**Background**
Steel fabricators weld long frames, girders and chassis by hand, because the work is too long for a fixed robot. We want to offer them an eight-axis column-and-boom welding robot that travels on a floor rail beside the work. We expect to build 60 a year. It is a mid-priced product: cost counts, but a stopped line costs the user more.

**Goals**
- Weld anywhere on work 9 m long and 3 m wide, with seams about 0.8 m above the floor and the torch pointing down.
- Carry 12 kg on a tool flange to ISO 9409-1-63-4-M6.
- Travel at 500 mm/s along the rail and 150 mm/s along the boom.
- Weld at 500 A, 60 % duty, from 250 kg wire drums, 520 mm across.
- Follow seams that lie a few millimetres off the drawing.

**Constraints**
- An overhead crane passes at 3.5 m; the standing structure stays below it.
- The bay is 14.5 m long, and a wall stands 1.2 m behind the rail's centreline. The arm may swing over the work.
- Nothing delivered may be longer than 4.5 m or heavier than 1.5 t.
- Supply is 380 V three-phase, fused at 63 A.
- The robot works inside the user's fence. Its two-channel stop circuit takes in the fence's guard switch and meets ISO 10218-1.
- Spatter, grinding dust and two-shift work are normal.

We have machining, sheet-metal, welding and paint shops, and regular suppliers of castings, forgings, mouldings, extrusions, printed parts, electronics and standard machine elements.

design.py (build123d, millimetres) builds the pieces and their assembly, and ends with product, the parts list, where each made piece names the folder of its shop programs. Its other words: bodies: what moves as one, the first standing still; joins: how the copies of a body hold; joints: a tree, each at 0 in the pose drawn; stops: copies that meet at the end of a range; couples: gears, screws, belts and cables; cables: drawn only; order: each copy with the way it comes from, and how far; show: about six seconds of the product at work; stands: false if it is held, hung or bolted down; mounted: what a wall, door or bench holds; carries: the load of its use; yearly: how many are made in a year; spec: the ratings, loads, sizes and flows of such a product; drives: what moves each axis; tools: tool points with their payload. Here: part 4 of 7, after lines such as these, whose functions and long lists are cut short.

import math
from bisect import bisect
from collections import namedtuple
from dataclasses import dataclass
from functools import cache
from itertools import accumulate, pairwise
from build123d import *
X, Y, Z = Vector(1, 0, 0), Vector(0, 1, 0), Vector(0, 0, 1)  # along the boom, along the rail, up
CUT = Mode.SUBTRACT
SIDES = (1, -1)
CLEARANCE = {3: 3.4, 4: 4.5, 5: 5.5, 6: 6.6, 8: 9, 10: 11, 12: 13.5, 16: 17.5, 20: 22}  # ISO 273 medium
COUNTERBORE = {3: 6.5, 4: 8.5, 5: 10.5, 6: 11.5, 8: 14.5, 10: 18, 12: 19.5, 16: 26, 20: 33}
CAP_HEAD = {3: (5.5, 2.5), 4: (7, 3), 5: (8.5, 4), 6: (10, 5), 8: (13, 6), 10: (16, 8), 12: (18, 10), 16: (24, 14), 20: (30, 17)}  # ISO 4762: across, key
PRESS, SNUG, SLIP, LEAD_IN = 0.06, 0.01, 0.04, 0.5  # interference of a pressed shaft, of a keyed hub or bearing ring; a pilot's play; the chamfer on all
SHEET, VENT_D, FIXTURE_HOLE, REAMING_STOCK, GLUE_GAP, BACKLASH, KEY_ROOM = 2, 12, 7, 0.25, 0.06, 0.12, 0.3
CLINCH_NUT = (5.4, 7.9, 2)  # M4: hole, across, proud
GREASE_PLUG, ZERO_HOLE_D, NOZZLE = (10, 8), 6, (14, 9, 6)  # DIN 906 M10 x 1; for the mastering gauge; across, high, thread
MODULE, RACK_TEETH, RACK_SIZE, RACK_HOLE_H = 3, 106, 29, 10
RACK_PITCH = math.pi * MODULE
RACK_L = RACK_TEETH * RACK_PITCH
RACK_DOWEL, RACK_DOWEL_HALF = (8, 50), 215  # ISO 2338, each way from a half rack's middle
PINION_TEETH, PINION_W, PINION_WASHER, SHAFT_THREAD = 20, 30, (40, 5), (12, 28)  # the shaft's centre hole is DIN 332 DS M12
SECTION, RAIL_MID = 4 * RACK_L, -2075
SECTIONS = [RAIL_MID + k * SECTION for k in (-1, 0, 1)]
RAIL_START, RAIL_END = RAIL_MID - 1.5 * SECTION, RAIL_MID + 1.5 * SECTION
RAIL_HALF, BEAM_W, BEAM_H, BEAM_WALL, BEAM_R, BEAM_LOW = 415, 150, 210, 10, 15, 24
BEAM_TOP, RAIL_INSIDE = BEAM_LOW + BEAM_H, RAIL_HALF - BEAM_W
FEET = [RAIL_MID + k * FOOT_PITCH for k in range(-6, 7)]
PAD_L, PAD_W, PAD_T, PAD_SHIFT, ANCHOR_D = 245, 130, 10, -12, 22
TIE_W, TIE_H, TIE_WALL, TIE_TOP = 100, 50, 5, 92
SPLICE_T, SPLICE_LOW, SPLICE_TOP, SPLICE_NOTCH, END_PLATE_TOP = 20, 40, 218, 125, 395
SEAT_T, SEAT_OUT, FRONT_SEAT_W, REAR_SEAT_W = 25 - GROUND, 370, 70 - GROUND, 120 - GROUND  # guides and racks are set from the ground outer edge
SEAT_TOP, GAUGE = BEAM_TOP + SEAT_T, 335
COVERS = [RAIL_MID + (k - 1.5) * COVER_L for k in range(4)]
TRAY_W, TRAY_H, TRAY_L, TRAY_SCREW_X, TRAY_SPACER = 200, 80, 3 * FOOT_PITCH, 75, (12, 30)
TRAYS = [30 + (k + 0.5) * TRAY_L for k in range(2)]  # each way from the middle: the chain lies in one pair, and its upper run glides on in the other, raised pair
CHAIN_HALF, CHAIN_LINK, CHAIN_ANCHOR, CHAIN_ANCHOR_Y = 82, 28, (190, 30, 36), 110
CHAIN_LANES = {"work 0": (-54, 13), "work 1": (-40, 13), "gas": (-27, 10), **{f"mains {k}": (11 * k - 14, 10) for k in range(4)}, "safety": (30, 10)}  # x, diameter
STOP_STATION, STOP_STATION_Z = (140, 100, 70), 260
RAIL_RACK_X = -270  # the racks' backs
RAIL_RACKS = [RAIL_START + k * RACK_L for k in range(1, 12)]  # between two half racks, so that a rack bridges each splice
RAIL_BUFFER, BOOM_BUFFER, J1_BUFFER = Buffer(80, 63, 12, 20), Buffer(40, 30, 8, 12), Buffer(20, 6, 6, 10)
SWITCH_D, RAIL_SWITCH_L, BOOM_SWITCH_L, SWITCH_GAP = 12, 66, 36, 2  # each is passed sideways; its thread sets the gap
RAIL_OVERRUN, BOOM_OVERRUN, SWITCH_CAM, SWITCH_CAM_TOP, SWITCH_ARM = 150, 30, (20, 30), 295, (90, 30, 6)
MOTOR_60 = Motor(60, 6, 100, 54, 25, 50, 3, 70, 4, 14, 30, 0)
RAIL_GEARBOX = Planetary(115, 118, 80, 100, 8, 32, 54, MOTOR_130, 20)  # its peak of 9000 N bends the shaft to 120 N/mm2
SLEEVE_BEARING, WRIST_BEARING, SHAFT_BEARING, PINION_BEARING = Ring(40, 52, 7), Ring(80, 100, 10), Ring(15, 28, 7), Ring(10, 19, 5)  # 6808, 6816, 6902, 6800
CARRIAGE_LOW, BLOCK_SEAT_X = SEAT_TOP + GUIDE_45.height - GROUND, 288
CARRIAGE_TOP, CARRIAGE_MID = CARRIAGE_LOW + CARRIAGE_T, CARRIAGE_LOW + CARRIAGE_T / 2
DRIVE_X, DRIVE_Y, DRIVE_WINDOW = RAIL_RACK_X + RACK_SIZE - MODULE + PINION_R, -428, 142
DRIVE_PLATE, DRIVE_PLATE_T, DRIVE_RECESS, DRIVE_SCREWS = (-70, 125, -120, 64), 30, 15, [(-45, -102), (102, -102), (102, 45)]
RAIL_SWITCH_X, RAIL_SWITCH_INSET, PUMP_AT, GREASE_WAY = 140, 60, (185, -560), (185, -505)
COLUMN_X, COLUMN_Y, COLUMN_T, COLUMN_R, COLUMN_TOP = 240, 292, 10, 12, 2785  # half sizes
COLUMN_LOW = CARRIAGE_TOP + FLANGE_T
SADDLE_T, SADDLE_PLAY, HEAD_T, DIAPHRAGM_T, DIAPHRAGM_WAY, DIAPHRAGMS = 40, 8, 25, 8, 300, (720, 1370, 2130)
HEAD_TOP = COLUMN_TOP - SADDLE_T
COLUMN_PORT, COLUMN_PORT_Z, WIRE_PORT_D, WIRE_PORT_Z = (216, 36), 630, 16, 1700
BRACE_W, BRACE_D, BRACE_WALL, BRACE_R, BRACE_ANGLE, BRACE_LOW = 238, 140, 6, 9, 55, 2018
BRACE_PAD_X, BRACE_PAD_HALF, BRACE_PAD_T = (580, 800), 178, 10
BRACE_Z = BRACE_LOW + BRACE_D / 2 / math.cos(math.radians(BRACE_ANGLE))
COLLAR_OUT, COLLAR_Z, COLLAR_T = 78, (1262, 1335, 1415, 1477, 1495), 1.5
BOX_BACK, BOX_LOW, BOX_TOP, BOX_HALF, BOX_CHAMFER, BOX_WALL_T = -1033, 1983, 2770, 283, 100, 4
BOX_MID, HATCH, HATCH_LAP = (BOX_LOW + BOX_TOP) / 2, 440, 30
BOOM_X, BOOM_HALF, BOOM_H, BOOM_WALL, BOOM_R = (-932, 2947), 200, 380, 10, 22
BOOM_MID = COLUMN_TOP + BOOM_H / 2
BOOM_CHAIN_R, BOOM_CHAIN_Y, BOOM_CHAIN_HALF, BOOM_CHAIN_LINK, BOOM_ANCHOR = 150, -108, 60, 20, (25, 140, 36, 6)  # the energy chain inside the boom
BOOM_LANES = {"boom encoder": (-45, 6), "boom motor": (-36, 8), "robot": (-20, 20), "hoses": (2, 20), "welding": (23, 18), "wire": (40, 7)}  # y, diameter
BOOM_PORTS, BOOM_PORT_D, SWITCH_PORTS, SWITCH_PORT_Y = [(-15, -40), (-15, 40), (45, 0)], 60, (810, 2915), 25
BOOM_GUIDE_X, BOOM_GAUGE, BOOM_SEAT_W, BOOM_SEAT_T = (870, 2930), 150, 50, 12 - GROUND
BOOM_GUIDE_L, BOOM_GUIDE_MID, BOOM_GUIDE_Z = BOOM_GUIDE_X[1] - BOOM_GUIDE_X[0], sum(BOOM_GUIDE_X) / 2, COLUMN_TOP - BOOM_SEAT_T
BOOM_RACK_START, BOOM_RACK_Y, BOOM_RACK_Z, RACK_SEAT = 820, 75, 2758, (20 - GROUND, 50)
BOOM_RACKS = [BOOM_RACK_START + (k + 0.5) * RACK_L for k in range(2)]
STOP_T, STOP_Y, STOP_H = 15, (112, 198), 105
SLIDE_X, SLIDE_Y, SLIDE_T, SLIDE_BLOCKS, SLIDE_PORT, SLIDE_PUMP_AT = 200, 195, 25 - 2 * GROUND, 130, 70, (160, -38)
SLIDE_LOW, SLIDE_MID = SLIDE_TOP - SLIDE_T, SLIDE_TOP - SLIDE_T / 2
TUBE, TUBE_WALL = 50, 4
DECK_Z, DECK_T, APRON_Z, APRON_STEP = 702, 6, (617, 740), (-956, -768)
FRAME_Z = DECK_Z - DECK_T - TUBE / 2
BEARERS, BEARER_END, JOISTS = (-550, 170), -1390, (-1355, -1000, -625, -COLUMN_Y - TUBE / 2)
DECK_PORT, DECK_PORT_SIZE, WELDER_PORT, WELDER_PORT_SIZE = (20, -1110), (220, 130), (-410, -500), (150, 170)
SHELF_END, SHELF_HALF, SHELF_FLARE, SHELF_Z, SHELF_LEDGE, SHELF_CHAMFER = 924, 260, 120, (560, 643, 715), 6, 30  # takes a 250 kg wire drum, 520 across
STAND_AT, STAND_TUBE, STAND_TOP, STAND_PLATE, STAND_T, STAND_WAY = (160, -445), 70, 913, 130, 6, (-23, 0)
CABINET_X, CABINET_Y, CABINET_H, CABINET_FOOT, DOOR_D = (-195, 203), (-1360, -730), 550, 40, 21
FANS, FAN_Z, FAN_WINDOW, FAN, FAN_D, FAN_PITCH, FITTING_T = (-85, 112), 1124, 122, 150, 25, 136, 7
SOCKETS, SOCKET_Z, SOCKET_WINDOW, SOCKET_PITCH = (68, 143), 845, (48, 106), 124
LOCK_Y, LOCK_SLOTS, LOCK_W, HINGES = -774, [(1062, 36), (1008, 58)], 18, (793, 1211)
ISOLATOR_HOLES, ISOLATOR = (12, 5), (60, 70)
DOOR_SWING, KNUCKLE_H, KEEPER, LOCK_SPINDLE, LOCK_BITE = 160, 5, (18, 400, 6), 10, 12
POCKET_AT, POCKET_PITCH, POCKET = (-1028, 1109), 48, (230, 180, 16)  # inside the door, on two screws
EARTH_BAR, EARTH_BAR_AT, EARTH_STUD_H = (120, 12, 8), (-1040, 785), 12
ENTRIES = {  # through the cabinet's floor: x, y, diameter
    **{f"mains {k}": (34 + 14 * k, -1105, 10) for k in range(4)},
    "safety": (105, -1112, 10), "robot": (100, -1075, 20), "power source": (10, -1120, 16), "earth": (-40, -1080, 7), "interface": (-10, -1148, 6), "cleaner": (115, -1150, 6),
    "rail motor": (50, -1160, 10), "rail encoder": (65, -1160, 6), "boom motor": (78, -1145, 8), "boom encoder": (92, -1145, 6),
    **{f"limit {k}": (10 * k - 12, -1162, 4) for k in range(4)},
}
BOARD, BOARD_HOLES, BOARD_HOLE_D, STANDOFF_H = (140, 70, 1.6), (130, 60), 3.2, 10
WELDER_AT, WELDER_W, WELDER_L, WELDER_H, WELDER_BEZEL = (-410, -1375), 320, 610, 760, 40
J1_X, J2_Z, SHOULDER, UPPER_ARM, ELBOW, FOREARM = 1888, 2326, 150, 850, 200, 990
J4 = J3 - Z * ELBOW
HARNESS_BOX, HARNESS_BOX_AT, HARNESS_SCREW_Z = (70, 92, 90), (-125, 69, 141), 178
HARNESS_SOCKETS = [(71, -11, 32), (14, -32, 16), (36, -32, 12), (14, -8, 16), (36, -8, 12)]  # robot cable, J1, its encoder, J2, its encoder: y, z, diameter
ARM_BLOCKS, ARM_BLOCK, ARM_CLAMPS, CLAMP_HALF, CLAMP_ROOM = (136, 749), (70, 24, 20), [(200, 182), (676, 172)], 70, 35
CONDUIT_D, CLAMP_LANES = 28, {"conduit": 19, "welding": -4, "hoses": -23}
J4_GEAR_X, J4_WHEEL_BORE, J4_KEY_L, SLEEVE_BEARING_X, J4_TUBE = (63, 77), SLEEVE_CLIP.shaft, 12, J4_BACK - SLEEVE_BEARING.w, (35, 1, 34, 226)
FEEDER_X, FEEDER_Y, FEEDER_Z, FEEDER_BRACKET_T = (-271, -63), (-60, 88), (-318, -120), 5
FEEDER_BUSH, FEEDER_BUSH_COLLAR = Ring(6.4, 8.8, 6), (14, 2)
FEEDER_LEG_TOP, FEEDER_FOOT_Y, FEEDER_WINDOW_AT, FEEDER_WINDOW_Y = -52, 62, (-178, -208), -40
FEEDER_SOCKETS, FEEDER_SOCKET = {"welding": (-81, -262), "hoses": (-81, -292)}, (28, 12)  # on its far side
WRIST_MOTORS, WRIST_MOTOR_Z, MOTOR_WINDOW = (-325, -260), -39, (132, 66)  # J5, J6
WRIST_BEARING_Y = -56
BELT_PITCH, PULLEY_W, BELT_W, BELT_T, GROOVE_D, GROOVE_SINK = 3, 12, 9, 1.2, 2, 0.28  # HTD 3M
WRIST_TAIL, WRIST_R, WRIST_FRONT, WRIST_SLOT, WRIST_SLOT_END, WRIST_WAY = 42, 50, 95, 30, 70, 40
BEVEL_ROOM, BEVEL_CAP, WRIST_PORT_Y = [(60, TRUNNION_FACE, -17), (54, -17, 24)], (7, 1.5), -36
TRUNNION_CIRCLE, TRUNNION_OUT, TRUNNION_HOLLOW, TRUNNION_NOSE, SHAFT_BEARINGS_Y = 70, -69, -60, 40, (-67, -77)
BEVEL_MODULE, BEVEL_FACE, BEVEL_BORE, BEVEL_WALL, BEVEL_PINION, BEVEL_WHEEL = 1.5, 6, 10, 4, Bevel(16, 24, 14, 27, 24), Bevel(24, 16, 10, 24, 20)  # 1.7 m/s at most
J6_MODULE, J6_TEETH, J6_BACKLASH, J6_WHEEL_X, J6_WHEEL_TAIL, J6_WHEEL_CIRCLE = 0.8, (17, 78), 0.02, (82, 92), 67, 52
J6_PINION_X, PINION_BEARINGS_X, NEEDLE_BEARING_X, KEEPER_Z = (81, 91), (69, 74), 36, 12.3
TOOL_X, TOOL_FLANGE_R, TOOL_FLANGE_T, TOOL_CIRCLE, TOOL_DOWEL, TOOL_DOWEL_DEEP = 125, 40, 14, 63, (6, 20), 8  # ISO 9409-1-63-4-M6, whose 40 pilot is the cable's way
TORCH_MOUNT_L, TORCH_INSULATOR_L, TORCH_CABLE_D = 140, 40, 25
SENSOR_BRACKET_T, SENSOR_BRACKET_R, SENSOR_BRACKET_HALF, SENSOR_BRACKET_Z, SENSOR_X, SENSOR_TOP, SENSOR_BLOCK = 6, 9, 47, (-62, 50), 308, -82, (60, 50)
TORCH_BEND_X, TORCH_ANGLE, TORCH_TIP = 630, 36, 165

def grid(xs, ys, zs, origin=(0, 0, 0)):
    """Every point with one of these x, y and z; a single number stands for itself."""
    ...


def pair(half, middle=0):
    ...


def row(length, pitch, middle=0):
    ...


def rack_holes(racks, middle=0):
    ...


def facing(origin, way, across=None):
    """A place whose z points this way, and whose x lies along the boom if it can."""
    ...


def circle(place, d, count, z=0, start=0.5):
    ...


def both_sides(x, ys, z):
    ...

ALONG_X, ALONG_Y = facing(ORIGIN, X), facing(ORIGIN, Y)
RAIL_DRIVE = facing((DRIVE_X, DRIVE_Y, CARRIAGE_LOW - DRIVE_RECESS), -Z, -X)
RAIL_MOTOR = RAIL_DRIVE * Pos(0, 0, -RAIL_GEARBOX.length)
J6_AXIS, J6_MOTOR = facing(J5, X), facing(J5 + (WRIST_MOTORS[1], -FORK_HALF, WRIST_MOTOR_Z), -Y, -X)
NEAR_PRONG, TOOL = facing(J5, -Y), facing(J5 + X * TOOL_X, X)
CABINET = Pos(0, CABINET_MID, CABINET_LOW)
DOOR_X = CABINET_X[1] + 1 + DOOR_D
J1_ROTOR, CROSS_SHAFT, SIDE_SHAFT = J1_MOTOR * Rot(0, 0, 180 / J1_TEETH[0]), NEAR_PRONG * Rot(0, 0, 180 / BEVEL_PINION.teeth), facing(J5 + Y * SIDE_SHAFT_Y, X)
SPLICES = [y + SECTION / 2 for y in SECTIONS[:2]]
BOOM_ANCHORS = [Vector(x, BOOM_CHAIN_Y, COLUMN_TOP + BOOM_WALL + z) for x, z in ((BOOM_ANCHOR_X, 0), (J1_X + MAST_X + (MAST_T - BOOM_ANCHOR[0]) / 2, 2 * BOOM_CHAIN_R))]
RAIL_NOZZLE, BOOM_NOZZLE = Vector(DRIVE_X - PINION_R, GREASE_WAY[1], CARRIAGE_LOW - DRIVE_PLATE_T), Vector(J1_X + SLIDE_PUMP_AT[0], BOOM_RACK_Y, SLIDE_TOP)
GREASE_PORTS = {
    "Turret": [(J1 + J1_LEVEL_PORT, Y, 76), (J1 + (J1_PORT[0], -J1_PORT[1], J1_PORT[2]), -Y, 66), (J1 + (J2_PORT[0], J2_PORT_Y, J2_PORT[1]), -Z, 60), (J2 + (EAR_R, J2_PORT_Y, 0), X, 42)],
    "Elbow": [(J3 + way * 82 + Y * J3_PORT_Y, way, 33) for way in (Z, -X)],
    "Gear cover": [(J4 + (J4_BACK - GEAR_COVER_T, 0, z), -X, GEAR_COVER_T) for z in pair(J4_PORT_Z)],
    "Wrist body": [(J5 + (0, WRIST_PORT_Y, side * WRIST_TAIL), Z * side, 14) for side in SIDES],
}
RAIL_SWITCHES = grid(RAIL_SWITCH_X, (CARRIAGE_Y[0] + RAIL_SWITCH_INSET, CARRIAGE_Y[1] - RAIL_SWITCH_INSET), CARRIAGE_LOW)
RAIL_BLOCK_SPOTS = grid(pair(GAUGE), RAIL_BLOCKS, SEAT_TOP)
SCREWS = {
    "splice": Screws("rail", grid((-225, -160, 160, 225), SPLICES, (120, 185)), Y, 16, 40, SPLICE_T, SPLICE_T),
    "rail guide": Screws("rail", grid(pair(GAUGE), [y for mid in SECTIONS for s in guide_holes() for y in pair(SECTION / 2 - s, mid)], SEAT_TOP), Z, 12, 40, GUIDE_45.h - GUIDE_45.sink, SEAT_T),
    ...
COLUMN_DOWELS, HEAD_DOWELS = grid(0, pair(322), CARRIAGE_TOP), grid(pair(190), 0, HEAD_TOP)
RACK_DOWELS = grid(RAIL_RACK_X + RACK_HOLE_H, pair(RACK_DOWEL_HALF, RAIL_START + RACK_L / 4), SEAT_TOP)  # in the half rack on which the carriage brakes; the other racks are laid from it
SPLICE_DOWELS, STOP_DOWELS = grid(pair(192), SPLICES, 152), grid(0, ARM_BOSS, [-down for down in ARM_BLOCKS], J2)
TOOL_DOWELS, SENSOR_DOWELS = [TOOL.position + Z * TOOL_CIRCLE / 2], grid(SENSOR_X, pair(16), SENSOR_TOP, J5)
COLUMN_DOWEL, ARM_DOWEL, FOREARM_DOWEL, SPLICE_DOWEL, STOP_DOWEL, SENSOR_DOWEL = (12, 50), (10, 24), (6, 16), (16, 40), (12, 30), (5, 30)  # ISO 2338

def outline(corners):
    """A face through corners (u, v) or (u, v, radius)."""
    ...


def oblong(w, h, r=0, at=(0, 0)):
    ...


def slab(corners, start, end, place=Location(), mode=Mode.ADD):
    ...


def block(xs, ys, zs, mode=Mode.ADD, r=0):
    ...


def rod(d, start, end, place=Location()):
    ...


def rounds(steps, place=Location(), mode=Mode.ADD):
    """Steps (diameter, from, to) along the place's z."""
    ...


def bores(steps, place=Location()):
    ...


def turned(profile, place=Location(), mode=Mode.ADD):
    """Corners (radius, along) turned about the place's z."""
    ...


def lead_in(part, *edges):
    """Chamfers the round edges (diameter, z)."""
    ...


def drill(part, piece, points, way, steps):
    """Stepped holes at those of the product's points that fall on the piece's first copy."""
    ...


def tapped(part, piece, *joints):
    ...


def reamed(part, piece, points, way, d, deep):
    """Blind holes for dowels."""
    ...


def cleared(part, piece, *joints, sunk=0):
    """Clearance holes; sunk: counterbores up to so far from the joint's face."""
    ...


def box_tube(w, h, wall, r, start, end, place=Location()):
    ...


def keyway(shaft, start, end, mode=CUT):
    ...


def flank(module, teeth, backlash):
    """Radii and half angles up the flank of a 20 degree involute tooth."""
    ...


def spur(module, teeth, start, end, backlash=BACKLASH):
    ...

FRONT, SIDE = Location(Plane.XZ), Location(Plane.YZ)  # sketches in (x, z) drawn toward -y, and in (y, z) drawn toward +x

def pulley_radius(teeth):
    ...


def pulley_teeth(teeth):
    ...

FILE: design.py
def make_sealing_cap():
    """Between the bevel gears and the cable's slot; the J5 output's screws go in before it."""
    (high, wall), d = BEVEL_CAP, BEVEL_ROOM[0][0]
    with BuildPart() as cap:
        rounds([(d, 0, high)])
        bores([(d - 2 * wall, wall, high)])
    return cap.part


def make_grease_nozzle():
    across, high, thread = NOZZLE
    with BuildPart() as nozzle:
        rounds([(across, 0, high), (thread, -high, 0)])
    return nozzle.part


def guide_section(g, play=0):
    w, waist = g.w / 2 + play, 0.37 * g.w + play
    half = [(w, -play), (w, 0.45 * g.h), (waist, 0.58 * g.h), (waist, 0.68 * g.h), (w, 0.8 * g.h), (w, g.h + play)]
    return half + [(-u, v) for u, v in half[::-1]]


def make_guide(g, ends, holes):
    """Along x, its underside on z = 0."""
    with BuildPart() as guide:
        slab(guide_section(g), *ends, SIDE)
        with Locations(*grid(holes, 0, g.h)):
            CounterBoreHole(CLEARANCE[g.screw] / 2, COUNTERBORE[g.screw] / 2, g.sink, g.h)
    return guide.part


def make_guide_block(g):
    with BuildPart() as runner:
        block(pair(g.steel_l / 2), pair(g.block_w / 2), (g.gap, g.height))
        block(pair(g.block_l / 2), pair(g.block_w / 2 - 1), (g.gap, g.height - 8))  # end seals and scrapers
        slab(guide_section(g, 0.1), *pair(g.block_l), SIDE, CUT)
        with Locations(*grid(pair(g.along / 2), pair(g.across / 2), g.height)):
            Hole(g.thread / 2, g.deep)
    return runner.part


def make_rack(share=1):
    """Along x, teeth up, with half a gap at each end."""
    slope, pitch_line, end = math.tan(math.radians(20)), RACK_SIZE - MODULE, share * RACK_L / 2
    half, root = RACK_PITCH / 4 - 0.03, pitch_line - 1.25 * MODULE
    tooth = [(-half - 1.25 * MODULE * slope, root), (-half + MODULE * slope, RACK_SIZE), (half - MODULE * slope, RACK_SIZE), (half + 1.25 * MODULE * slope, root)]
    teeth = [(x + u, z) for x in row(2 * end + 1, RACK_PITCH) for u, z in tooth]
    with BuildPart() as rack:
        with BuildSketch(Plane.XZ):
            Polygon((-end, 0), (end, 0), (end, root), *teeth[::-1], (-end, root), align=None)
        extrude(amount=RACK_SIZE / 2, both=True)
        with Locations(*[facing(p, Y) for p in grid(rack_holes(share), RACK_SIZE / 2, RACK_HOLE_H)]):
            CounterBoreHole(CLEARANCE[8] / 2, COUNTERBORE[8] / 2, RACK_SIZE - SCREWS["rail rack"].grip, RACK_SIZE)
        if share < 1:
            with Locations(*[facing(p, Y) for p in grid(pair(RACK_DOWEL_HALF), RACK_SIZE / 2, RACK_HOLE_H)]):
                Hole(RACK_DOWEL[0] / 2, RACK_SIZE)
    return rack.part


def make_rack_pinion():
    with BuildPart() as pinion:
        spur(MODULE, PINION_TEETH, -PINION_W, 0)
        Hole((RAIL_GEARBOX.shaft - SNUG) / 2)
        keyway(RAIL_GEARBOX.shaft, -PINION_W, 0)
    return pinion.part


def make_buffer(b):
    with BuildPart() as buffer:
        turned([(0, -b.stud_l), (b.stud / 2, -b.stud_l), (b.stud / 2, 0), (b.d / 2, 0), (b.d / 2, b.h, min(4, b.h / 4)), (0, b.h)])
    return buffer.part


def make_limit_switch(length):
    with BuildPart() as switch:
        rounds([(SWITCH_D, -length, 0), (SWITCH_D - 4, -length - 3, 0)])
    return switch.part


def make_motor(m):
    """Stator case with brake and encoder cap; the flange's face is z = 0 and the plugs are toward +x."""
    half, corner = m.frame / 2, CAP_HEAD[m.screw][0] / 2 + 1.5
    notch = m.circle / math.sqrt(8) - corner
    with BuildPart() as motor:
        slab(oblong(m.frame, m.frame, m.frame / 10), -m.body, 0)
        for turn in range(0, 360, 90):
            slab([(notch, notch, corner), (half + 1, notch), (half + 1, half + 1), (notch, half + 1)], -m.body, -m.flange, Rot(0, 0, turn), CUT)
            for v in pair(0.6 * notch):
                slab(oblong(m.frame / 20, m.frame / 25, 0, (half, v)), -0.66 * m.body, -2 * m.flange, Rot(0, 0, turn), CUT)
        turned([(half - 3, -0.7 * m.body), (m.frame, -0.7 * m.body), (m.frame, -m.body), (half - 7, -m.body), (half - 3, 4 - m.body)], mode=CUT)  # the brake's round case
        turned([(0, -m.body), (m.cap_d / 2, -m.body), (m.cap_d / 2 - 1, -m.body - m.cap_l, 5), (0, -m.body - m.cap_l)])
        rounds([(m.pilot - SLIP, 0, m.pilot_h)])
        lead_in(motor, (m.pilot, m.pilot_h))
        if m.plug:
            block((0, half + m.plug / 4), pair(0.17 * m.frame), pair(0.13 * m.body, -0.85 * m.body), r=2)
            rounds([(0.24 * m.frame, 0, half + m.plug)], facing(Z * -0.85 * m.body, X))  # power and brake
            rounds([(0.16 * m.frame, 0, half + m.plug / 3)], facing(Z * (-m.body - m.cap_l / 2), X))  # encoder
        with PolarLocations(m.circle / 2, 4, start_angle=45):
            add(rod(CLEARANCE[m.screw], -m.flange, 0), mode=CUT)
        bores([(d + 1, start - 0.5, end + 0.5) for d, start, end in rotor_steps(m)] + [(m.shaft + 0.06, -m.body, m.pilot_h)])
    return motor.part


def rotor_steps(m):
    """Magnets, brake disc and encoder disc."""
    return [(0.5 * m.frame, -0.62 * m.body, -0.15 * m.body), (0.6 * m.frame, -0.86 * m.body, -0.82 * m.body), (0.6 * m.cap_d, -m.body - 3, -m.body)]


def make_rotor(m):
    with BuildPart() as rotor:
        rounds([(m.shaft, -m.body, m.shaft_l)] + rotor_steps(m))
        lead_in(rotor, (m.shaft, m.shaft_l))
        keyway(m.shaft, m.shaft_l / 3, m.shaft_l - 1, Mode.ADD)
    return rotor.part


def make_gearbox(g):
    m = g.motor
    with BuildPart() as case:
        rounds([(g.d, -g.length, 0), (g.pilot - SLIP, 0, 4)])
        slab(oblong(m.frame, m.frame, m.frame / 10), -g.length, 22 - g.length)
        bores([(m.pilot, -g.length, m.pilot_h + 1 - g.length), (m.shaft + 10, -g.length, m.shaft_l - g.length), (m.shaft + 16.06, m.pilot_h + 3.8 - g.length, m.shaft_l + 8.2 - g.length), (g.pilot - 15, m.shaft_l + 8.2 - g.length, -19.8), (g.shaft + 8.06, -20, 4)])
        add([rod(m.screw, 0, 18, Pos(p)) for p in circle(Location(), m.circle, 4, -g.length)] + [rod(g.screw, -16, 0, Pos(p)) for p in circle(Location(), g.circle, 4)], mode=CUT)
    return case.part


def make_gearbox_output(g):
    """The planet carrier with its keyed shaft; a screw in its end draws the pinion against the shoulder."""
    shoulder, end = g.shaft_l - PINION_W, g.shaft_l - 1
    with BuildPart() as shaft:
        rounds([(g.pilot - 16, g.motor.shaft_l + 8.4 - g.length, -20), (g.shaft + 8, -20, shoulder), (g.shaft, shoulder, end)])
        lead_in(shaft, (g.shaft, end))
        keyway(g.shaft, shoulder, end - 1, Mode.ADD)
        bores([(SHAFT_THREAD[0], end - SHAFT_THREAD[1], end)])
    return shaft.part


def make_gearbox_input(g):
    """The sun wheel's keyed hub, from the motor's face."""
    m = g.motor
    with BuildPart() as hub:
        rounds([(m.shaft + 16, m.pilot_h + 4, m.shaft_l + 8)])
        bores([(m.shaft + SLIP / 2, 0, m.shaft_l + 1)])
        keyway(m.shaft, 0, m.shaft_l + 1)
    return hub.part


def make_reducer(u):
    """The case; its flange seats on z = 0."""
    with BuildPart() as case:
        rounds([(u.body - SLIP, -u.depth, u.out_z - u.proud), (u.d, 0, u.flange)])
        lead_in(case, (u.body, -u.depth))
        bores([(u.out_d + 0.04, 2, u.out_z), (u.shaft + 0.08, -u.depth, 2), (0.8 * u.body + 1, 5.8 - u.depth, -3.8)])
        with PolarLocations(u.circle / 2, u.count, start_angle=180 / u.count):
            add(rod(CLEARANCE[u.screw], 0, u.flange), mode=CUT)
    return case.part


def make_reducer_output(u):
    with BuildPart() as output:
        rounds([(u.out_d - SLIP, 2.1, u.out_z)])
        lead_in(output, (u.out_d, u.out_z))
        Hole(u.shaft / 2 + 0.4)
        with PolarLocations(u.out_circle / 2, u.out_count, start_angle=180 / u.out_count):
            add(rod(u.out_screw, u.out_z - 2 * u.out_screw, u.out_z), mode=CUT)
    return output.part


def make_reducer_input(u, motor=None):
    """The wave generator, or the crank with its discs: hollow, or keyed for this motor."""
    with BuildPart() as shaft:
        rounds([(u.shaft, u.in_z, u.out_z - 1), (u.in_d, u.in_z, -u.depth - 0.4), (0.8 * u.body, 6 - u.depth, -4)])
        if motor:
            bores([(motor.shaft + SLIP / 2, u.in_z, u.in_z + motor.shaft_l)])
            keyway(motor.shaft, u.in_z, u.in_z + motor.shaft_l)
        else:
            Hole(u.bore / 2)
            with PolarLocations(u.in_circle / 2, 4, start_angle=45):
                add(rod(u.in_screw, u.in_z, -u.depth - 0.9), mode=CUT)
    return shaft.part


def make_ring(bore, d, w):
    with BuildPart() as ring:
        turned([(bore / 2, 0, 0.3), (d / 2, 0, 0.3), (d / 2, w, 0.3), (bore / 2, w, 0.3)])
    return ring.part


def make_inner_ring(b):
    return make_ring(b.bore, (b.bore + b.d) / 2 - 0.04, b.w)


def make_outer_ring(b):
    return make_ring((b.bore + b.d) / 2 + 0.04, b.d + SNUG, b.w)


def make_shaft_seal(s):
    """Its open side, toward the grease, looks along z."""
    inner, outer, t = s.bore / 2, s.d / 2, min(2, (s.d - s.bore) / 8)
    with BuildPart() as seal:
        turned([(inner + t / 2, 0), (outer, 0), (outer, s.w), (outer - t, s.w), (outer - t, t), (inner + 1.5 * t, t), (inner + t, s.w - t / 2), (inner, s.w - t / 2), (inner, s.w - 1.5 * t)])
    return seal.part


def make_belt_pulley(teeth, flanged=True):
    rim = 2 * pulley_radius(teeth) + 4
    with BuildPart() as pulley:
        pulley_teeth(teeth)
        rounds([(rim, 0, 1), (rim, PULLEY_W - 1, PULLEY_W)] if flanged else [(SHAFT_BEARING.bore + 4, -1, 0)])
        Hole((MOTOR_60.shaft - SNUG) / 2)
        if flanged:
            keyway(MOTOR_60.shaft, 0, PULLEY_W)
        bores([(4, 0, rim)], facing(Z * PULLEY_W / 2, -X))
    return pulley.part


def make_belt(b):
    """From the wrist centre along x to the motor's pulley."""
    span, radii = math.hypot(b.motor_x, WRIST_MOTOR_Z), (pulley_radius(b.teeth), pulley_radius(b.motor_teeth))
    ways = [X.rotate(Axis.Z, side * math.degrees(math.acos((radii[0] - radii[1]) / span))) for side in SIDES]
    with BuildPart() as belt:
        with BuildSketch():
            for more, mode in ((BELT_T, Mode.ADD), (0.02, CUT)):
                near, far = ([X * x + way * (r + more) for way in ways] for x, r in zip((0, span), radii))
                with BuildLine():
                    ThreePointArc(near[0], -X * (radii[0] + more), near[1])
                    Line(near[1], far[1])
                    ThreePointArc(far[1], X * (span + radii[1] + more), far[0])
                    Line(far[0], near[0])
                make_face(mode=mode)
        extrude(amount=BELT_W / 2, both=True)
    return belt.part


def make_bevel_gear(g):
    """Its cone's apex is the origin."""
    angle, cone = math.atan2(g.teeth, g.mate), BEVEL_MODULE * math.hypot(g.teeth, g.mate) / 2
    cos, side = math.cos(angle), flank(BEVEL_MODULE, g.teeth / math.cos(angle), 0.15)
    side, toe = [(side[0][0] - 0.3, side[0][1]), side[2], side[3], side[5]], 1 - BEVEL_FACE / cone
    heel = lambda r, a: Vector(r * cos * math.cos(a / cos), r * cos * math.sin(a / cos), cone / cos - r * math.sin(angle) * math.cos(a / cos))
    corners = [heel(r, -a) for r, a in side] + [heel(r, a) for r, a in side[::-1]]
    root, bore, hub = heel(side[0][0] + 0.3, 0), (BEVEL_BORE - 2 * SNUG) / 2, BEVEL_BORE / 2 + BEVEL_WALL
    with BuildPart() as gear:
        turned([(bore, root.Z * toe), (root.X * toe, root.Z * toe), (root.X * 1.01, root.Z * 1.012), (hub, root.Z + 2), (hub, g.back), (bore, g.back)], Rot(0, 0, 180 / g.teeth))
        tooth = Solid.make_loft([Wire.make_polygon([c * f for c in corners]) for f in (1, toe + 0.01)], ruled=True)
        with PolarLocations(0, g.teeth):
            add(tooth)
        bores([(4, 0, hub + 1)], facing(Z * g.screw_z, -X))
    return gear.part


def make_conduit_clamp():
    r = CONDUIT_D / 2 + 0.5
    half = [(CLAMP_ROOM, 2 * r, r), (CLAMP_ROOM, 0), (CLAMP_HALF, 0), (CLAMP_HALF, SHEET), (CLAMP_ROOM + SHEET, SHEET), (CLAMP_ROOM + SHEET, 2 * r + SHEET, r + SHEET)]
    with BuildPart() as clamp:
        slab(half + [(-c[0], *c[1:]) for c in half[::-1]], -10, 10, FRONT)
        cleared(clamp, "Conduit clamp", "clamp")
    return clamp.part


def make_harness_box():
    """From the middle of its base; a lug at the top, sockets toward +x."""
    wide, deep, high = HARNESS_BOX
    with BuildPart() as box:
        block(pair(wide / 2), (0, SCREWS["harness box"].grip), pair(high / 2))
        block(pair(wide / 2), (0, deep), (-high / 2, high / 2 - 16), r=3)
        for y, z, d in HARNESS_SOCKETS:
            rounds([(d, wide / 2, wide / 2 + 6)], facing((0, y, z), X))
        cleared(box, "Harness box", "harness box")
    return box.part


def make_wire_feeder():
    """About J3, with the window over its drive rolls toward -y."""
    near, far = FEEDER_Y
    with BuildPart() as feeder:
        slab([(near, FEEDER_Z[0], 12), (far, FEEDER_Z[0], 12), (far, FEEDER_Z[1], 3), (near, FEEDER_Z[1], 3)], *FEEDER_X, SIDE)
        slab(oblong(136, 70, 10, FEEDER_WINDOW_AT), -FEEDER_WINDOW_Y, -near, FRONT, CUT)
        rounds([(44, FEEDER_X[1], FEEDER_X[1] + 40), (16, FEEDER_X[0] - FEEDER_SOCKET[1], FEEDER_X[0])], facing(-Z * ELBOW, X))  # torch socket; wire inlet
        for x, z in FEEDER_SOCKETS.values():
            rounds([(FEEDER_SOCKET[0], 0, FEEDER_SOCKET[1])], facing((x, far, z), Y))
        for y, z in ((12, -280), (68, -280), (4, -130)):
            bores([(9, FEEDER_X[1] - 5, FEEDER_X[1])], facing((0, y, z), X))
        tapped(feeder, "Wire feeder", "feeder", "feeder rolls")
    return feeder.part


def make_feeder_bush():
    """From under its collar."""
    across, high = FEEDER_BUSH_COLLAR
    with BuildPart() as bush:
        rounds([(FEEDER_BUSH.d, -FEEDER_BUSH.w, 0), (across, 0, high)])
        Hole(FEEDER_BUSH.bore / 2)
    return bush.part


def make_feeder_rolls():
    plate = FRONT * Pos(*FEEDER_WINDOW_AT, -FEEDER_WINDOW_Y)
    with BuildPart() as rolls:
        slab(oblong(134, 68, 10), 0, 6, plate)
        for x, z, d in ((-36, 14, 26), (-36, -14, 26), (36, 14, 26), (36, -14, 26), (3, 5, 16)):
            rounds([(d, 6, 6 + 200 / d)], plate * Pos(x, z))
        cleared(rolls, "Feeder rolls", "feeder rolls")
    return rolls.part


def make_torch_insulator():
    """The mount's flange, from the tool flange's face: it keeps the welding current out of the wrist."""
    t, socket, spigot = SENSOR_BRACKET_T, TORCH_CABLE_D / 2 + 0.5, (WRIST_WAY - SLIP) / 2
    with BuildPart() as flange:
        turned([(socket, -3), (spigot, -3), (spigot, t), (45, t), (45, t + 9), (30, t + 9), (30, TORCH_INSULATOR_L), (socket, TORCH_INSULATOR_L)])
        lead_in(flange, (WRIST_WAY, -3))
        cleared(flange, "Torch insulator", "torch", sunk=TORCH_INSULATOR_L)
        drill(flange, "Torch insulator", TOOL_DOWELS, X, [(TOOL_DOWEL[0] + SNUG, t, t + 7)])
    return flange.part

def make_torch_mount():
    """Collision sensor, from the tool flange's face."""
    with BuildPart() as mount:
        turned([(0, TORCH_INSULATOR_L), (30, TORCH_INSULATOR_L), (41, 42, 3), (42, 72), (40, 73), (40, 77), (42, 78), (41, 104, 8), (27, 118), (25, TORCH_MOUNT_L, 3), (0, TORCH_MOUNT_L)])
        with PolarLocations(TOOL_CIRCLE / 2, 4, start_angle=45):
            add(rod(COUNTERBORE[6], 0, TORCH_MOUNT_L), mode=CUT)
    return mount.part


def make_torch():
    """Along x from the wrist centre: nut, long neck, bend and gas nozzle."""
    start, bend = TOOL_X + TORCH_MOUNT_L, Vector(TORCH_BEND_X, 0, 0)
    way = X.rotate(Axis.Y, -TORCH_ANGLE)
    with BuildPart() as torch:
        with BuildLine() as path:
            FilletPolyline(X * start, bend, bend + way * 40, radius=40)
        with BuildSketch(Plane.YZ.offset(start)):
            Circle(9)
        sweep(path=path.line)
        turned([(0, start), (19, start), (19, start + 36, 10), (13, start + 54), (0, start + 54)], ALONG_X)
        turned([(0, 20), (13, 20, 2), (14, TORCH_TIP - 25, 30), (10, TORCH_TIP), (8, TORCH_TIP), (8, TORCH_TIP - 20), (3.5, TORCH_TIP - 20), (2.5, TORCH_TIP), (0, TORCH_TIP)], facing(bend, way, Y))
    return torch.part


def make_seam_camera():
    """From the middle of its top; windows toward +x."""
    with BuildPart() as camera:
        slab(oblong(132, 64, 5, (0, -32)), -46, 40, SIDE)
        for y, wide, high in ((-46, 18, 36), (-2, 42, 46), (44, 34, 40)):
            slab(oblong(wide, high, 3, (y, -32)), 34, 40, SIDE, CUT)
        rounds([(56, -90, -64)], Pos(10, 10))
        tapped(camera, "Seam camera", "sensor")
        reamed(camera, "Seam camera", SENSOR_DOWELS, Z, SENSOR_DOWEL[0] + SNUG, 5)
    return camera.part


def make_power_source():
    """The case on its water cooler, from the foot of its front; the front looks toward -y."""
    half = WELDER_W / 2
    with BuildPart() as case:
        slab([(-half, 0), (half, 0), (half, WELDER_H, 14), (-half, WELDER_H, 14)], -WELDER_L, -WELDER_BEZEL, FRONT)
        slab([(WELDER_BEZEL, 580), (WELDER_BEZEL + 40, WELDER_H), (WELDER_BEZEL, WELDER_H)], -half, half, SIDE, CUT)
        block(pair(110), (-24, WELDER_L + 24), (0, SCREWS["welder"].grip))
        for side in SIDES:
            block(sorted((side * half, side * (half - 2))), (WELDER_BEZEL, WELDER_L), (262, 266), CUT)
            for y, z in ((100, 692), (585, 692), (68, 508), (68, 325), (68, 148), (585, 325), (585, 148)):
                rounds([(14, half, half + 3)], facing((0, y, z), X * side))
            for y in (130, 215):
                for z in (560, 580, 600):
                    block(sorted((side * half, side * (half - 3))), pair(34, y), pair(4, z), CUT)
        for x in (-45, 0, 45):  # work leads, hoses, welding cable
            rounds([(34, WELDER_L, WELDER_L + 20)], facing((x, 0, 130), Y))
        cleared(case, "Power source", "welder")
    return case.part


def make_power_source_front():
    half, lean = WELDER_W / 2, Pos(0, 0, 580) * Rot(-12.5, 0, 0) * FRONT
    with BuildPart() as front:
        slab([(0, 6), (WELDER_BEZEL, 6), (WELDER_BEZEL, 580), (WELDER_BEZEL + 40, WELDER_H), (40, WELDER_H, 22), (0, 580, 200)], -half, half, SIDE)
        fillet([e for side in front.faces().filter_by(Axis.X) for e in side.edges() if e.center().Z > 7 and (e.center().Y < 38 or e.center().Z > 740)], 12)
        slab(oblong(262, 150, 10, (0, 84)), -8, 5, lean, CUT)
        slab(oblong(262, 128, 10, (0, 172)), -14, 5, FRONT, CUT)
        slab(oblong(280, 64, 6, (0, 326)), -6, 5, FRONT, CUT)
        block(pair(half), (-1, 4), (261, 267), CUT)
        with Locations(*grid((-93, 0, 93), 0, [*range(378, 560, 13), *range(40, 95, 13)])):  # louvres
            Box(86, 16, 7, mode=CUT)
    return front.part


def make_control_panel():
    with BuildPart() as panel:
        slab(oblong(260, 148, 10, (0, 84)), -8, -4)
        turned([(0, -4), (17, -4), (15, 14, 3), (0, 14)], Pos(102, 118))
    return panel.part


def make_cooler_panel():
    with BuildPart() as panel:
        slab(oblong(260, 126, 10, (0, 172)), -14, -10)
        slab(oblong(64, 80, 14, (0, 160)), -10, 26)  # filler neck
        rounds([(44, 198, 216)], facing(Z * 13, Y))
        for y in (145, 195):
            rounds([(16, -10, 4)], Pos(108, y))
    return panel.part


def make_weld_socket():
    with BuildPart() as socket:
        turned([(0, -6), (28, -6), (28, 8, 3), (19, 10), (19, 30, 2), (8, 30), (8, 5), (0, 5)])
    return socket.part


def make_control_socket():
    with BuildPart() as socket:
        turned([(0, -6), (11, -6), (11, 0, 1), (8, 0), (8, 6), (6, 6), (6, -2), (0, -2)])
    return socket.part


def make_welder_handle():
    with BuildPart() as handle:
        slab([(-135, 0), (-105, 0), (-100, 30, 14), (0, 50, 300), (100, 30, 14), (105, 0), (135, 0), (128, 44, 26), (0, 72, 330), (-128, 44, 26)], -16, 16, FRONT)
    return handle.part


def make_torch_cleaner():
    """From the top of its stand: reamer, clamp, wire cutter and drip tray."""
    with BuildPart() as cleaner:
        block((-92, 20), (-38, 80), (0, 342), r=4)
        block(pair(65), pair(65), (0, 14), r=4)
        block((20, 85), (-20, 40), (14, 100), r=10)
        block((20, 110), (-45, 30), (100, 250), r=4)
        block((-70, 20), (-50, -38), (190, 250))
        block((20, 95), (-30, 85), (250, 280), r=4)
        block((60, 90), (30, 85), (280, 340), r=3)
        rounds([(36, 280, 335)], Pos(52, -5))
        block((95, 165), (40, 100), (102, 276), r=3)
        slab([(95, 102), (95, 82), (150, 82), (165, 102)], -100, -40, FRONT)
        block((66, 74), (-30, 90), (-30, 14))
        with BuildSketch(Plane.XY.offset(-17)):
            add(outline(oblong(100, 150, 3, (112, 25))))
        with BuildSketch(Plane.XY.offset(-96)):
            add(outline(oblong(56, 90, 3, (100, 20))))
        loft()
        block((80, 145), (-30, 80), (-45, -17), CUT, 3)
        drill(cleaner, "Torch cleaner", SCREWS["cleaner"].points, Z, [(6, 0, 12)])
    return cleaner.part


def make_lubricator():
    with BuildPart() as pump:
        block(pair(72), pair(35), (0, 4), r=5)
        block(pair(50), pair(35), (4, 24), r=5)
        rounds([(60, 24, 40)])
        cleared(pump, "Lubricator", "pump")
    return pump.part


def make_module(m):
    """A unit on the cabinet's panel, with a lug at each end and terminals on its face."""
    with BuildPart() as module:
        slab(oblong(m.w, m.h + 30, 3), 0, 3)
        slab(oblong(m.w, m.h, 3), 3, m.d)
        for y in pair(0.3 * m.h):
            slab(oblong(0.5 * m.w, 0.25 * m.h, 1, (0, y)), m.d, m.d + 10)
        with Locations(*grid(0, pair(m.h / 2 + 8), 3)):
            Hole(CLEARANCE[4] / 2, 3)
    return module.part


def make_fan():
    with BuildPart() as fan:
        slab(oblong(FAN, FAN, 5), 0, FITTING_T)
        slab(oblong(FAN_WINDOW + 2, FAN_WINDOW + 2, 8), 4, FAN_D + 20)
        slab(oblong(FAN_WINDOW - 2, FAN_WINDOW - 2, 6), 0, 20, mode=CUT)
        with PolarLocations(38, 7):
            Hole(14)
        with Locations(*[(v, v) for v in pair(FAN_PITCH / 2)]):
            Hole(SCREWS["fan"].d / 2)
    return fan.part


def make_panel_socket():
    with BuildPart() as socket:
        slab(oblong(SOCKET_WINDOW[0] + 10, SOCKET_WINDOW[1] + 32, 4), 0, FITTING_T)
        slab(oblong(SOCKET_WINDOW[0] + 4, SOCKET_WINDOW[1] + 4, 4), 4, 34)
        slab(oblong(SOCKET_WINDOW[0] - 2, SOCKET_WINDOW[1] - 2, 3), 0, 20, mode=CUT)
        with Locations(*grid(0, pair(SOCKET_PITCH / 2), 0)):
            Hole(SCREWS["socket"].d / 2)
    return socket.part


def make_panel_part(d, head_d, head_h, deep):
    """A button or plug that snaps into a hole in the cabinet's sheet; the sheet's face is z = 0."""
    r = d / 2 - 0.1
    with BuildPart() as part:
        turned([(0, -deep), (r - 0.5, -deep), (r + 0.5, -SHEET), (r, -SHEET), (r, 0), (head_d / 2, 0), (head_d / 2, head_h, head_h / 2), (0, head_h)])
    return part.part


def hinge_leaf(side, knuckles):
    block(sorted((side * KNUCKLE_H, side * 21)), pair(22), (0, 4))
    for span in knuckles:
        block(sorted((0, side * KNUCKLE_H)), span, (0.5, 4))
        rounds([(9, *span)], facing(Z * KNUCKLE_H, Y))


def make_frame_leaf():
    """With the lug that stops the open door."""
    short = math.radians(180 - DOOR_SWING)
    with BuildPart() as leaf:
        hinge_leaf(-1, [pair(10)])
        slab([(-KNUCKLE_H, 0), *((-x, KNUCKLE_H + 1 / math.cos(short) + x * math.tan(short)) for x in (KNUCKLE_H, 19)), (-19, 0)], *pair(7), FRONT)
        bores([(4.06, *pair(10))], facing(Z * KNUCKLE_H, Y))
        cleared(leaf, "Frame leaf", "hinge")
    return leaf.part


def make_door_leaf():
    with BuildPart() as leaf:
        hinge_leaf(1, [(-22, -10.1), (10.1, 22)])
        rounds([(4, *pair(22))], facing(Z * KNUCKLE_H, Y))
        cleared(leaf, "Door leaf", "door")
    return leaf.part


def make_door_lock():
    """The lock's case, from the door's face."""
    with BuildPart() as lock:
        slab(oblong(LOCK_W + 10, 120, 4, (0, LOCK_SLOTS[1][0] + 22)), -DOOR_D - 1, -SHEET)
        for z, long in LOCK_SLOTS:
            slab(oblong(LOCK_W, long, LOCK_W / 2, (0, z)), -SHEET, 1)
        bores([(LOCK_SPINDLE, -DOOR_D - 1, 1)], Pos(0, LOCK_SLOTS[0][0]))
    return lock.part


def make_lock_tongue():
    """Turned by a key; its spindle runs stiffly in the case's O-ring."""
    behind = -DOOR_D - 1 - KEEPER[2] - 0.1
    with BuildPart() as tongue:
        rounds([(LOCK_SPINDLE + 4, 1.1, 3), (LOCK_SPINDLE + 2 * SNUG, behind, 3), (LOCK_W, behind - 4, -DOOR_D - 1.1)])
        block((0, CABINET_Y[1] - SHEET - KEEPER[0] + LOCK_BITE - LOCK_Y), pair(8), (behind - 4, behind), r=3)
        block(pair(4), pair(1), (-3, 3), CUT)
    return tongue.part


def make_main_switch():
    """From the door's face."""
    wide, deep = ISOLATOR
    with BuildPart() as switch:
        slab(oblong(wide, wide, 3), -SHEET - deep, -SHEET)
        rounds([(ISOLATOR_HOLES[0] - 2, -SHEET, 1)])
        tapped(switch, "Main switch", "main switch")
    return switch.part


def make_switch_handle():
    with BuildPart() as handle:
        rounds([(44, 1, 5)])
        block(pair(6), pair(21), (5, 20), r=4)
    return handle.part


def make_clinch_nut():
    """From the sheet's outer face."""
    hole, across, proud = CLINCH_NUT
    with BuildPart() as nut:
        rounds([(hole, -SHEET, 0), (across, -SHEET - proud, -SHEET)])
        Hole(SCREWS["hinge"].d / 2)
    return nut.part


def make_earth_bar():
    with BuildPart() as bar:
        slab(oblong(*EARTH_BAR[:2]), 0, EARTH_BAR[2])
        cleared(bar, "Earth bar", "earth bar")
    return bar.part


def make_earth_stud():
    with BuildPart() as stud:
        rounds([(16, 0, 2), (10, 2, 8), (6, 8, EARTH_STUD_H)])
    return stud.part


def make_entry_plate():
    """From the underside of the cabinet's floor; each grommet grips its cable."""
    with BuildPart() as plate:
        slab(oblong(*DECK_PORT_SIZE, 15), -3, SHEET)
        slab(oblong(*(size + 12 for size in DECK_PORT_SIZE), 21), SHEET, SHEET + 5)
        for x, y, d in ENTRIES.values():
            bores([(d, -3, SHEET + 5)], Pos(x - DECK_PORT[0], y - DECK_PORT[1]))
    return plate.part


def make_chain_anchor():
    with BuildPart() as anchor:
        Box(*CHAIN_ANCHOR)
        for x, d in CHAIN_LANES.values():
            bores([(d, *pair(CHAIN_ANCHOR[1]))], facing(X * x, Y))
        cleared(anchor, "Chain anchor", "fixed anchor")
    return anchor.part


def make_boom_chain_anchor():
    """From under its clamp's face; the first link lies on the foot."""
    long, wide, high, foot = BOOM_ANCHOR
    with BuildPart() as anchor:
        block((-long, 0), pair(wide / 2), (0, high))
        block((0, long), pair(wide / 2), (0, foot))
        for y, d in BOOM_LANES.values():
            bores([(d, -long, 0)], facing((0, y, high / 2), X))
        tapped(anchor, "Boom chain anchor", "boom anchor")
    return anchor.part


def make_stop_station():
    """A box with two lugs and the mushroom button; below, a gland between the sockets for guard switch and operator's desk."""
    wide, high, deep = STOP_STATION
    with BuildPart() as station:
        slab(oblong(wide + 32, 30, 4), 0, SCREWS["stop station"].grip)
        slab(oblong(wide, high, 3), 0, deep)
        turned([(0, deep), (11, deep), (11, deep + 12), (20, deep + 12), (20, deep + 26, 8), (0, deep + 26)])
        for x in (-45, 0, 45):
            rounds([(22, high / 2, high / 2 + 15)], facing((x, 0, deep / 2), -Y))
        cleared(station, "Stop station", "stop station")
    return station.part


def make_plan_pocket():
    """From between its screws, on the door's inside."""
    wide, high, deep = POCKET
    with BuildPart() as pocket:
        block(pair(wide / 2), (-high, 10), (-6, 0), r=5)
        block(pair(wide / 2), (-high, -20), (-deep, 0), r=5)
        block(pair(wide / 2 - 2), (2 - high, -10), (2 - deep, -2), CUT, 3)
        tapped(pocket, "Plan pocket", "plan pocket")
    return pocket.part


def make_cable_bush(d):
    with BuildPart() as bush:
        rounds([(d, -BOOM_WALL, 0), (d + 4, 0, 1)])
        Hole(d / 2 - 1)
    return bush.part


def make_tube_plug():
    with BuildPart() as plug:
        slab(oblong(CABINET_FOOT, CABINET_FOOT, 2 * TUBE_WALL), 0, 3)
        slab(oblong(CABINET_FOOT - 2 * TUBE_WALL, CABINET_FOOT - 2 * TUBE_WALL, TUBE_WALL), -12, 0)
    return plug.part


def make_port_liner():
    with BuildPart() as liner:
        box_tube(*COLUMN_PORT, 1.5, 15, -COLUMN_T, 0)
    return liner.part


def make_standoff():
    with BuildPart() as standoff:
        with BuildSketch():
            RegularPolygon(2.75, 6, major_radius=False)
        extrude(amount=STANDOFF_H)
        rounds([(3, -6, 0)])
        bores([(3, STANDOFF_H - 6, STANDOFF_H)])
    return standoff.part


def make_wire_inlet():
    with BuildPart() as inlet:
        rounds([(WIRE_PORT_D, -14, 0), (24, 0, 10), (18, 10, 34)])
        Hole(2)
    return inlet.part


# ---- Where the copies stand, body by body

Copy = namedtuple("Copy", "name body place")
COPIES = {}


def stand(body, places):
    names = []
    for piece, where in places.items():
        for place in where if isinstance(where, list) else [where]:
            copies = COPIES.setdefault(piece, [])
            copies.append(Copy(f"{piece}-{len(copies) + 1}", body, place))
            names.append(copies[-1].name)
    return names


def dowels(points, way, below):
    return [facing(p - way * below, way) for p in points]


def plugs(*pieces):
    return [facing(at - way * (deep > GREASE_PLUG[1]), way) for piece in pieces for at, way, deep in GREASE_PORTS[piece]]


RAIL_ENDS = [Pos(0, RAIL_START, 0) * Rot(0, 0, 180) * FRONT, Pos(0, RAIL_END, 0) * FRONT]
BOOM_ENDS = [facing((x, BOOM_GAUGE, SLIDE_MID), X * side) for x, side in zip(BOOM_GUIDE_X, SIDES)]
REAR_BOX, SHELF, SKIRTS = Pos(-COLUMN_X, 0, BOX_MID), Pos(0, COLUMN_Y, SHELF_Z[1]), Pos(BOOM_X[1], 0, COLUMN_TOP)
LIDS = [CABINET * Pos(DOOR_X, 0), CABINET * Pos(CABINET_X[0] - DOOR_D, 0) * Rot(0, 0, 180)]
CLEANER_WAY = Vector(*STAND_AT) + Vector(*STAND_WAY)
DOOR_HINGES, LOCK = [facing((CABINET_X[1] - 1, CABINET_Y[0], z), -Y) for z in HINGES], Pos(DOOR_X, LOCK_Y, LOCK_SLOTS[0][0]) * SIDE
HALVES = (Rot(0, 0, 0), Rot(0, 180, 0))
SLEEVE_BEARING_AT, WRIST_BEARING_AT = facing(J4 + X * SLEEVE_BEARING_X, X), NEAR_PRONG * Pos(0, 0, -WRIST_BEARING_Y)
SHAFT_BEARINGS_AT, NEEDLE_BEARING_AT = [NEAR_PRONG * Pos(0, 0, -y) for y in SHAFT_BEARINGS_Y], SIDE_SHAFT * Pos(0, 0, NEEDLE_BEARING_X)
PINION_BEARINGS_AT, FLANGE_BEARING_AT = [SIDE_SHAFT * Pos(0, 0, x) for x in PINION_BEARINGS_X], J6_AXIS * Pos(0, 0, J6_WHEEL_X[1])

stand("rail", {
    "Rail beam": both_sides(RAIL_HALF - BEAM_W / 2, SECTIONS, BEAM_LOW + BEAM_H / 2),
    "Front guide seat": [Pos(SEAT_OUT - FRONT_SEAT_W / 2, y, BEAM_TOP) for y in SECTIONS],
    "Rear guide seat": [Pos(REAR_SEAT_W / 2 - SEAT_OUT, y, BEAM_TOP) for y in SECTIONS],
    "Cross tie": [Pos(0, y, TIE_TOP - TIE_H / 2) for y in FEET],
    "Tapped splice plate": [Pos(0, y, 0) * FRONT for y in SPLICES],
    "Splice plate": [Pos(0, y + SPLICE_T, 0) * FRONT for y in SPLICES],
    "Rail end plate": RAIL_ENDS,
    "Foot": both_sides(RAIL_HALF, FEET, PAD_T),
    "Floor pad": both_sides(RAIL_HALF, FEET, 0),
    "Rail cover": both_sides(RAIL_HALF, COVERS, BEAM_TOP),
    "Splice dowel": dowels(SPLICE_DOWELS, Y, SPLICE_T),
    "Chain tray": [Pos(0, RAIL_MID, TIE_TOP + z) * Rot(0, 0, turn) * Pos(0, y) for z, turn in ((0, 0), (TRAY_SPACER[1], 180)) for y in TRAYS],
    "Tray spacer": [Pos(p) for p in SCREWS["raised tray"].points],
    "Rail guide": [facing((x, y, SEAT_TOP), Z, Y) for y in SPLICES for x in pair(GAUGE)],
    "Short rail guide": [facing((x, y, SEAT_TOP), Z, Y * side) for y, side in zip((RAIL_START, RAIL_END), SIDES) for x in pair(GAUGE)],
    "Half rack": [facing((RAIL_RACK_X, y, SEAT_TOP + RACK_SIZE / 2), X) for y in (RAIL_START + RACK_L / 4, RAIL_END - RACK_L / 4)],
    "Rack": [facing((RAIL_RACK_X, y, SEAT_TOP + RACK_SIZE / 2), X) for y in RAIL_RACKS],
    "Rack dowel": dowels(RACK_DOWELS, Z, RACK_DOWEL[1] - RACK_SIZE),
    "Rail buffer": [end * Pos(0, CARRIAGE_MID, SPLICE_T) for end in RAIL_ENDS],
    "Switch cam": [facing((RAIL_SWITCH_X, y + side * SPLICE_T, SWITCH_CAM_TOP - SWITCH_CAM[1] / 2), Y * side) for y, side in zip((RAIL_START, RAIL_END), SIDES)],
    "Beam cap": [facing((x, y, BEAM_LOW + BEAM_H / 2), -Y * side) for y, side in zip((RAIL_START, RAIL_END), SIDES) for x in pair(BEAM_W / 2 - RAIL_HALF)],
    "Chain anchor": Pos(0, RAIL_MID, TIE_TOP + CHAIN_ANCHOR[2] / 2),
    "Earth stud": facing((RAIL_SWITCH_X, RAIL_START, TIE_TOP), -Y),
    "Stop station": facing((0, RAIL_START, STOP_STATION_Z), -Y),
})
stand("carriage", {
    "Rail block": [facing(p, Z, Y) for p in RAIL_BLOCK_SPOTS],
    "Carriage plate": Pos(0, 0, CARRIAGE_LOW),
    "Drive plate": Pos(DRIVE_X, DRIVE_Y, CARRIAGE_LOW - DRIVE_PLATE_T),
    "Rail gearbox": RAIL_DRIVE,
    "Large motor": RAIL_MOTOR,
    "Lubricator": Pos(*PUMP_AT, CARRIAGE_TOP),
    "Grease nozzle": facing(RAIL_NOZZLE, -Z),
    "Rail limit switch": [facing((p.X, p.Y, SWITCH_CAM_TOP + SWITCH_GAP), -Z) for p in RAIL_SWITCHES],
    "Chain anchor": Pos(0, CHAIN_ANCHOR_Y, CARRIAGE_LOW - CHAIN_ANCHOR[2] / 2),
    "Lead bush": [Pos(*GREASE_WAY, CARRIAGE_TOP), *(facing(p, -Z) for p in grid(SWITCH_PORTS, SWITCH_PORT_Y, COLUMN_TOP)), facing(CLEANER_WAY + Z * (DECK_Z - DECK_T), -Z)],
    "Port bush": [facing((x, y, COLUMN_TOP), -Z) for x, y in BOOM_PORTS],
    "Port liner": facing((0, -COLUMN_Y, COLUMN_PORT_Z), -Y),
    "Column foot": Pos(0, 0, CARRIAGE_TOP),
    "Near column half": Pos(0, 0, COLUMN_LOW),
    "Far column half": Pos(0, 0, COLUMN_LOW),
    "Diaphragm": [Pos(0, 0, z) for z in DIAPHRAGMS],
    "Column head": Pos(0, 0, HEAD_TOP - HEAD_T),
    "Column dowel": dowels(COLUMN_DOWELS + HEAD_DOWELS, Z, COLUMN_DOWEL[1] / 2),
    "Wire inlet": facing((0, COLUMN_Y, WIRE_PORT_Z), Y),
    "Brace": Pos(COLUMN_X, 0, BRACE_Z) * Rot(0, -BRACE_ANGLE, 0),
    "Brace pad": Pos(sum(BRACE_PAD_X) / 2, 0, COLUMN_TOP - BRACE_PAD_T),
    "Long collar panel": [Rot(0, 0, turn) * Pos(0, -COLUMN_X, COLLAR_Z[0]) for turn in (90, 270)],
    "Short collar panel": [Rot(0, 0, turn) * Pos(0, -COLUMN_Y, COLLAR_Z[0]) for turn in (0, 180)],
    "Rear box wrapper": REAR_BOX,
    "Rear box side": [REAR_BOX * Pos(0, y) * FRONT for y in (SHEET - BOX_HALF, BOX_HALF)],
    "Rear box wall": facing(REAR_BOX.position, -X),
    "Hatch": facing((BOX_BACK, 0, BOX_MID), -X),
    "Boom": Pos(0, 0, BOOM_MID),
    "Near boom half": Pos(0, 0, BOOM_MID),
    "Far boom half": Pos(0, 0, BOOM_MID),
    "Saddle": Pos(0, 0, HEAD_TOP),
    "Boom end frame": [facing((x, 0, BOOM_MID), X) for x in (BOOM_X[1] - DIAPHRAGM_T, BOOM_X[0])],
    "Boom guide seat": [Pos(BOOM_GUIDE_MID, y, BOOM_GUIDE_Z) for y in pair(BOOM_GAUGE)],
    "Boom rack seat": Pos(BOOM_RACK_START + RACK_L, BOOM_RACK_Y + RACK_SIZE / 2, COLUMN_TOP),
    "Boom stop": [Pos(x, BOOM_GAUGE, COLUMN_TOP) * SIDE for x in (BOOM_GUIDE_X[0] - STOP_T, BOOM_GUIDE_X[1])],
    "Boom guide": [facing((BOOM_GUIDE_MID, y, BOOM_GUIDE_Z), -Z) for y in pair(BOOM_GAUGE)],
    "Rack": [facing((x, BOOM_RACK_Y, BOOM_RACK_Z), -Z) for x in BOOM_RACKS],
    "Boom buffer": BOOM_ENDS,
    "Switch arm": [facing((x, STOP_Y[1] + SWITCH_ARM[2] / 2, SLIDE_MID), Y, X * side) for x, side in zip(BOOM_GUIDE_X, SIDES)],
    "Boom limit switch": [facing((x + side * (BOOM_BUFFER.h + BOOM_OVERRUN), SLIDE_Y + SWITCH_GAP, SLIDE_MID), -Y) for x, side in zip(BOOM_GUIDE_X, SIDES)],
    "Boom chain anchor": Pos(BOOM_ANCHORS[0]),
    "Front boom cap": Pos(BOOM_X[1], 0, BOOM_MID) * SIDE,
    "Rear boom cap": facing((BOOM_X[0], 0, BOOM_MID), -X),
    "Far skirt": SKIRTS,
    "Near skirt": SKIRTS,
    "Skirt closure": SKIRTS * SIDE,
    "Bearer": [Pos(x, BEARER_END, FRAME_Z) for x in BEARERS],
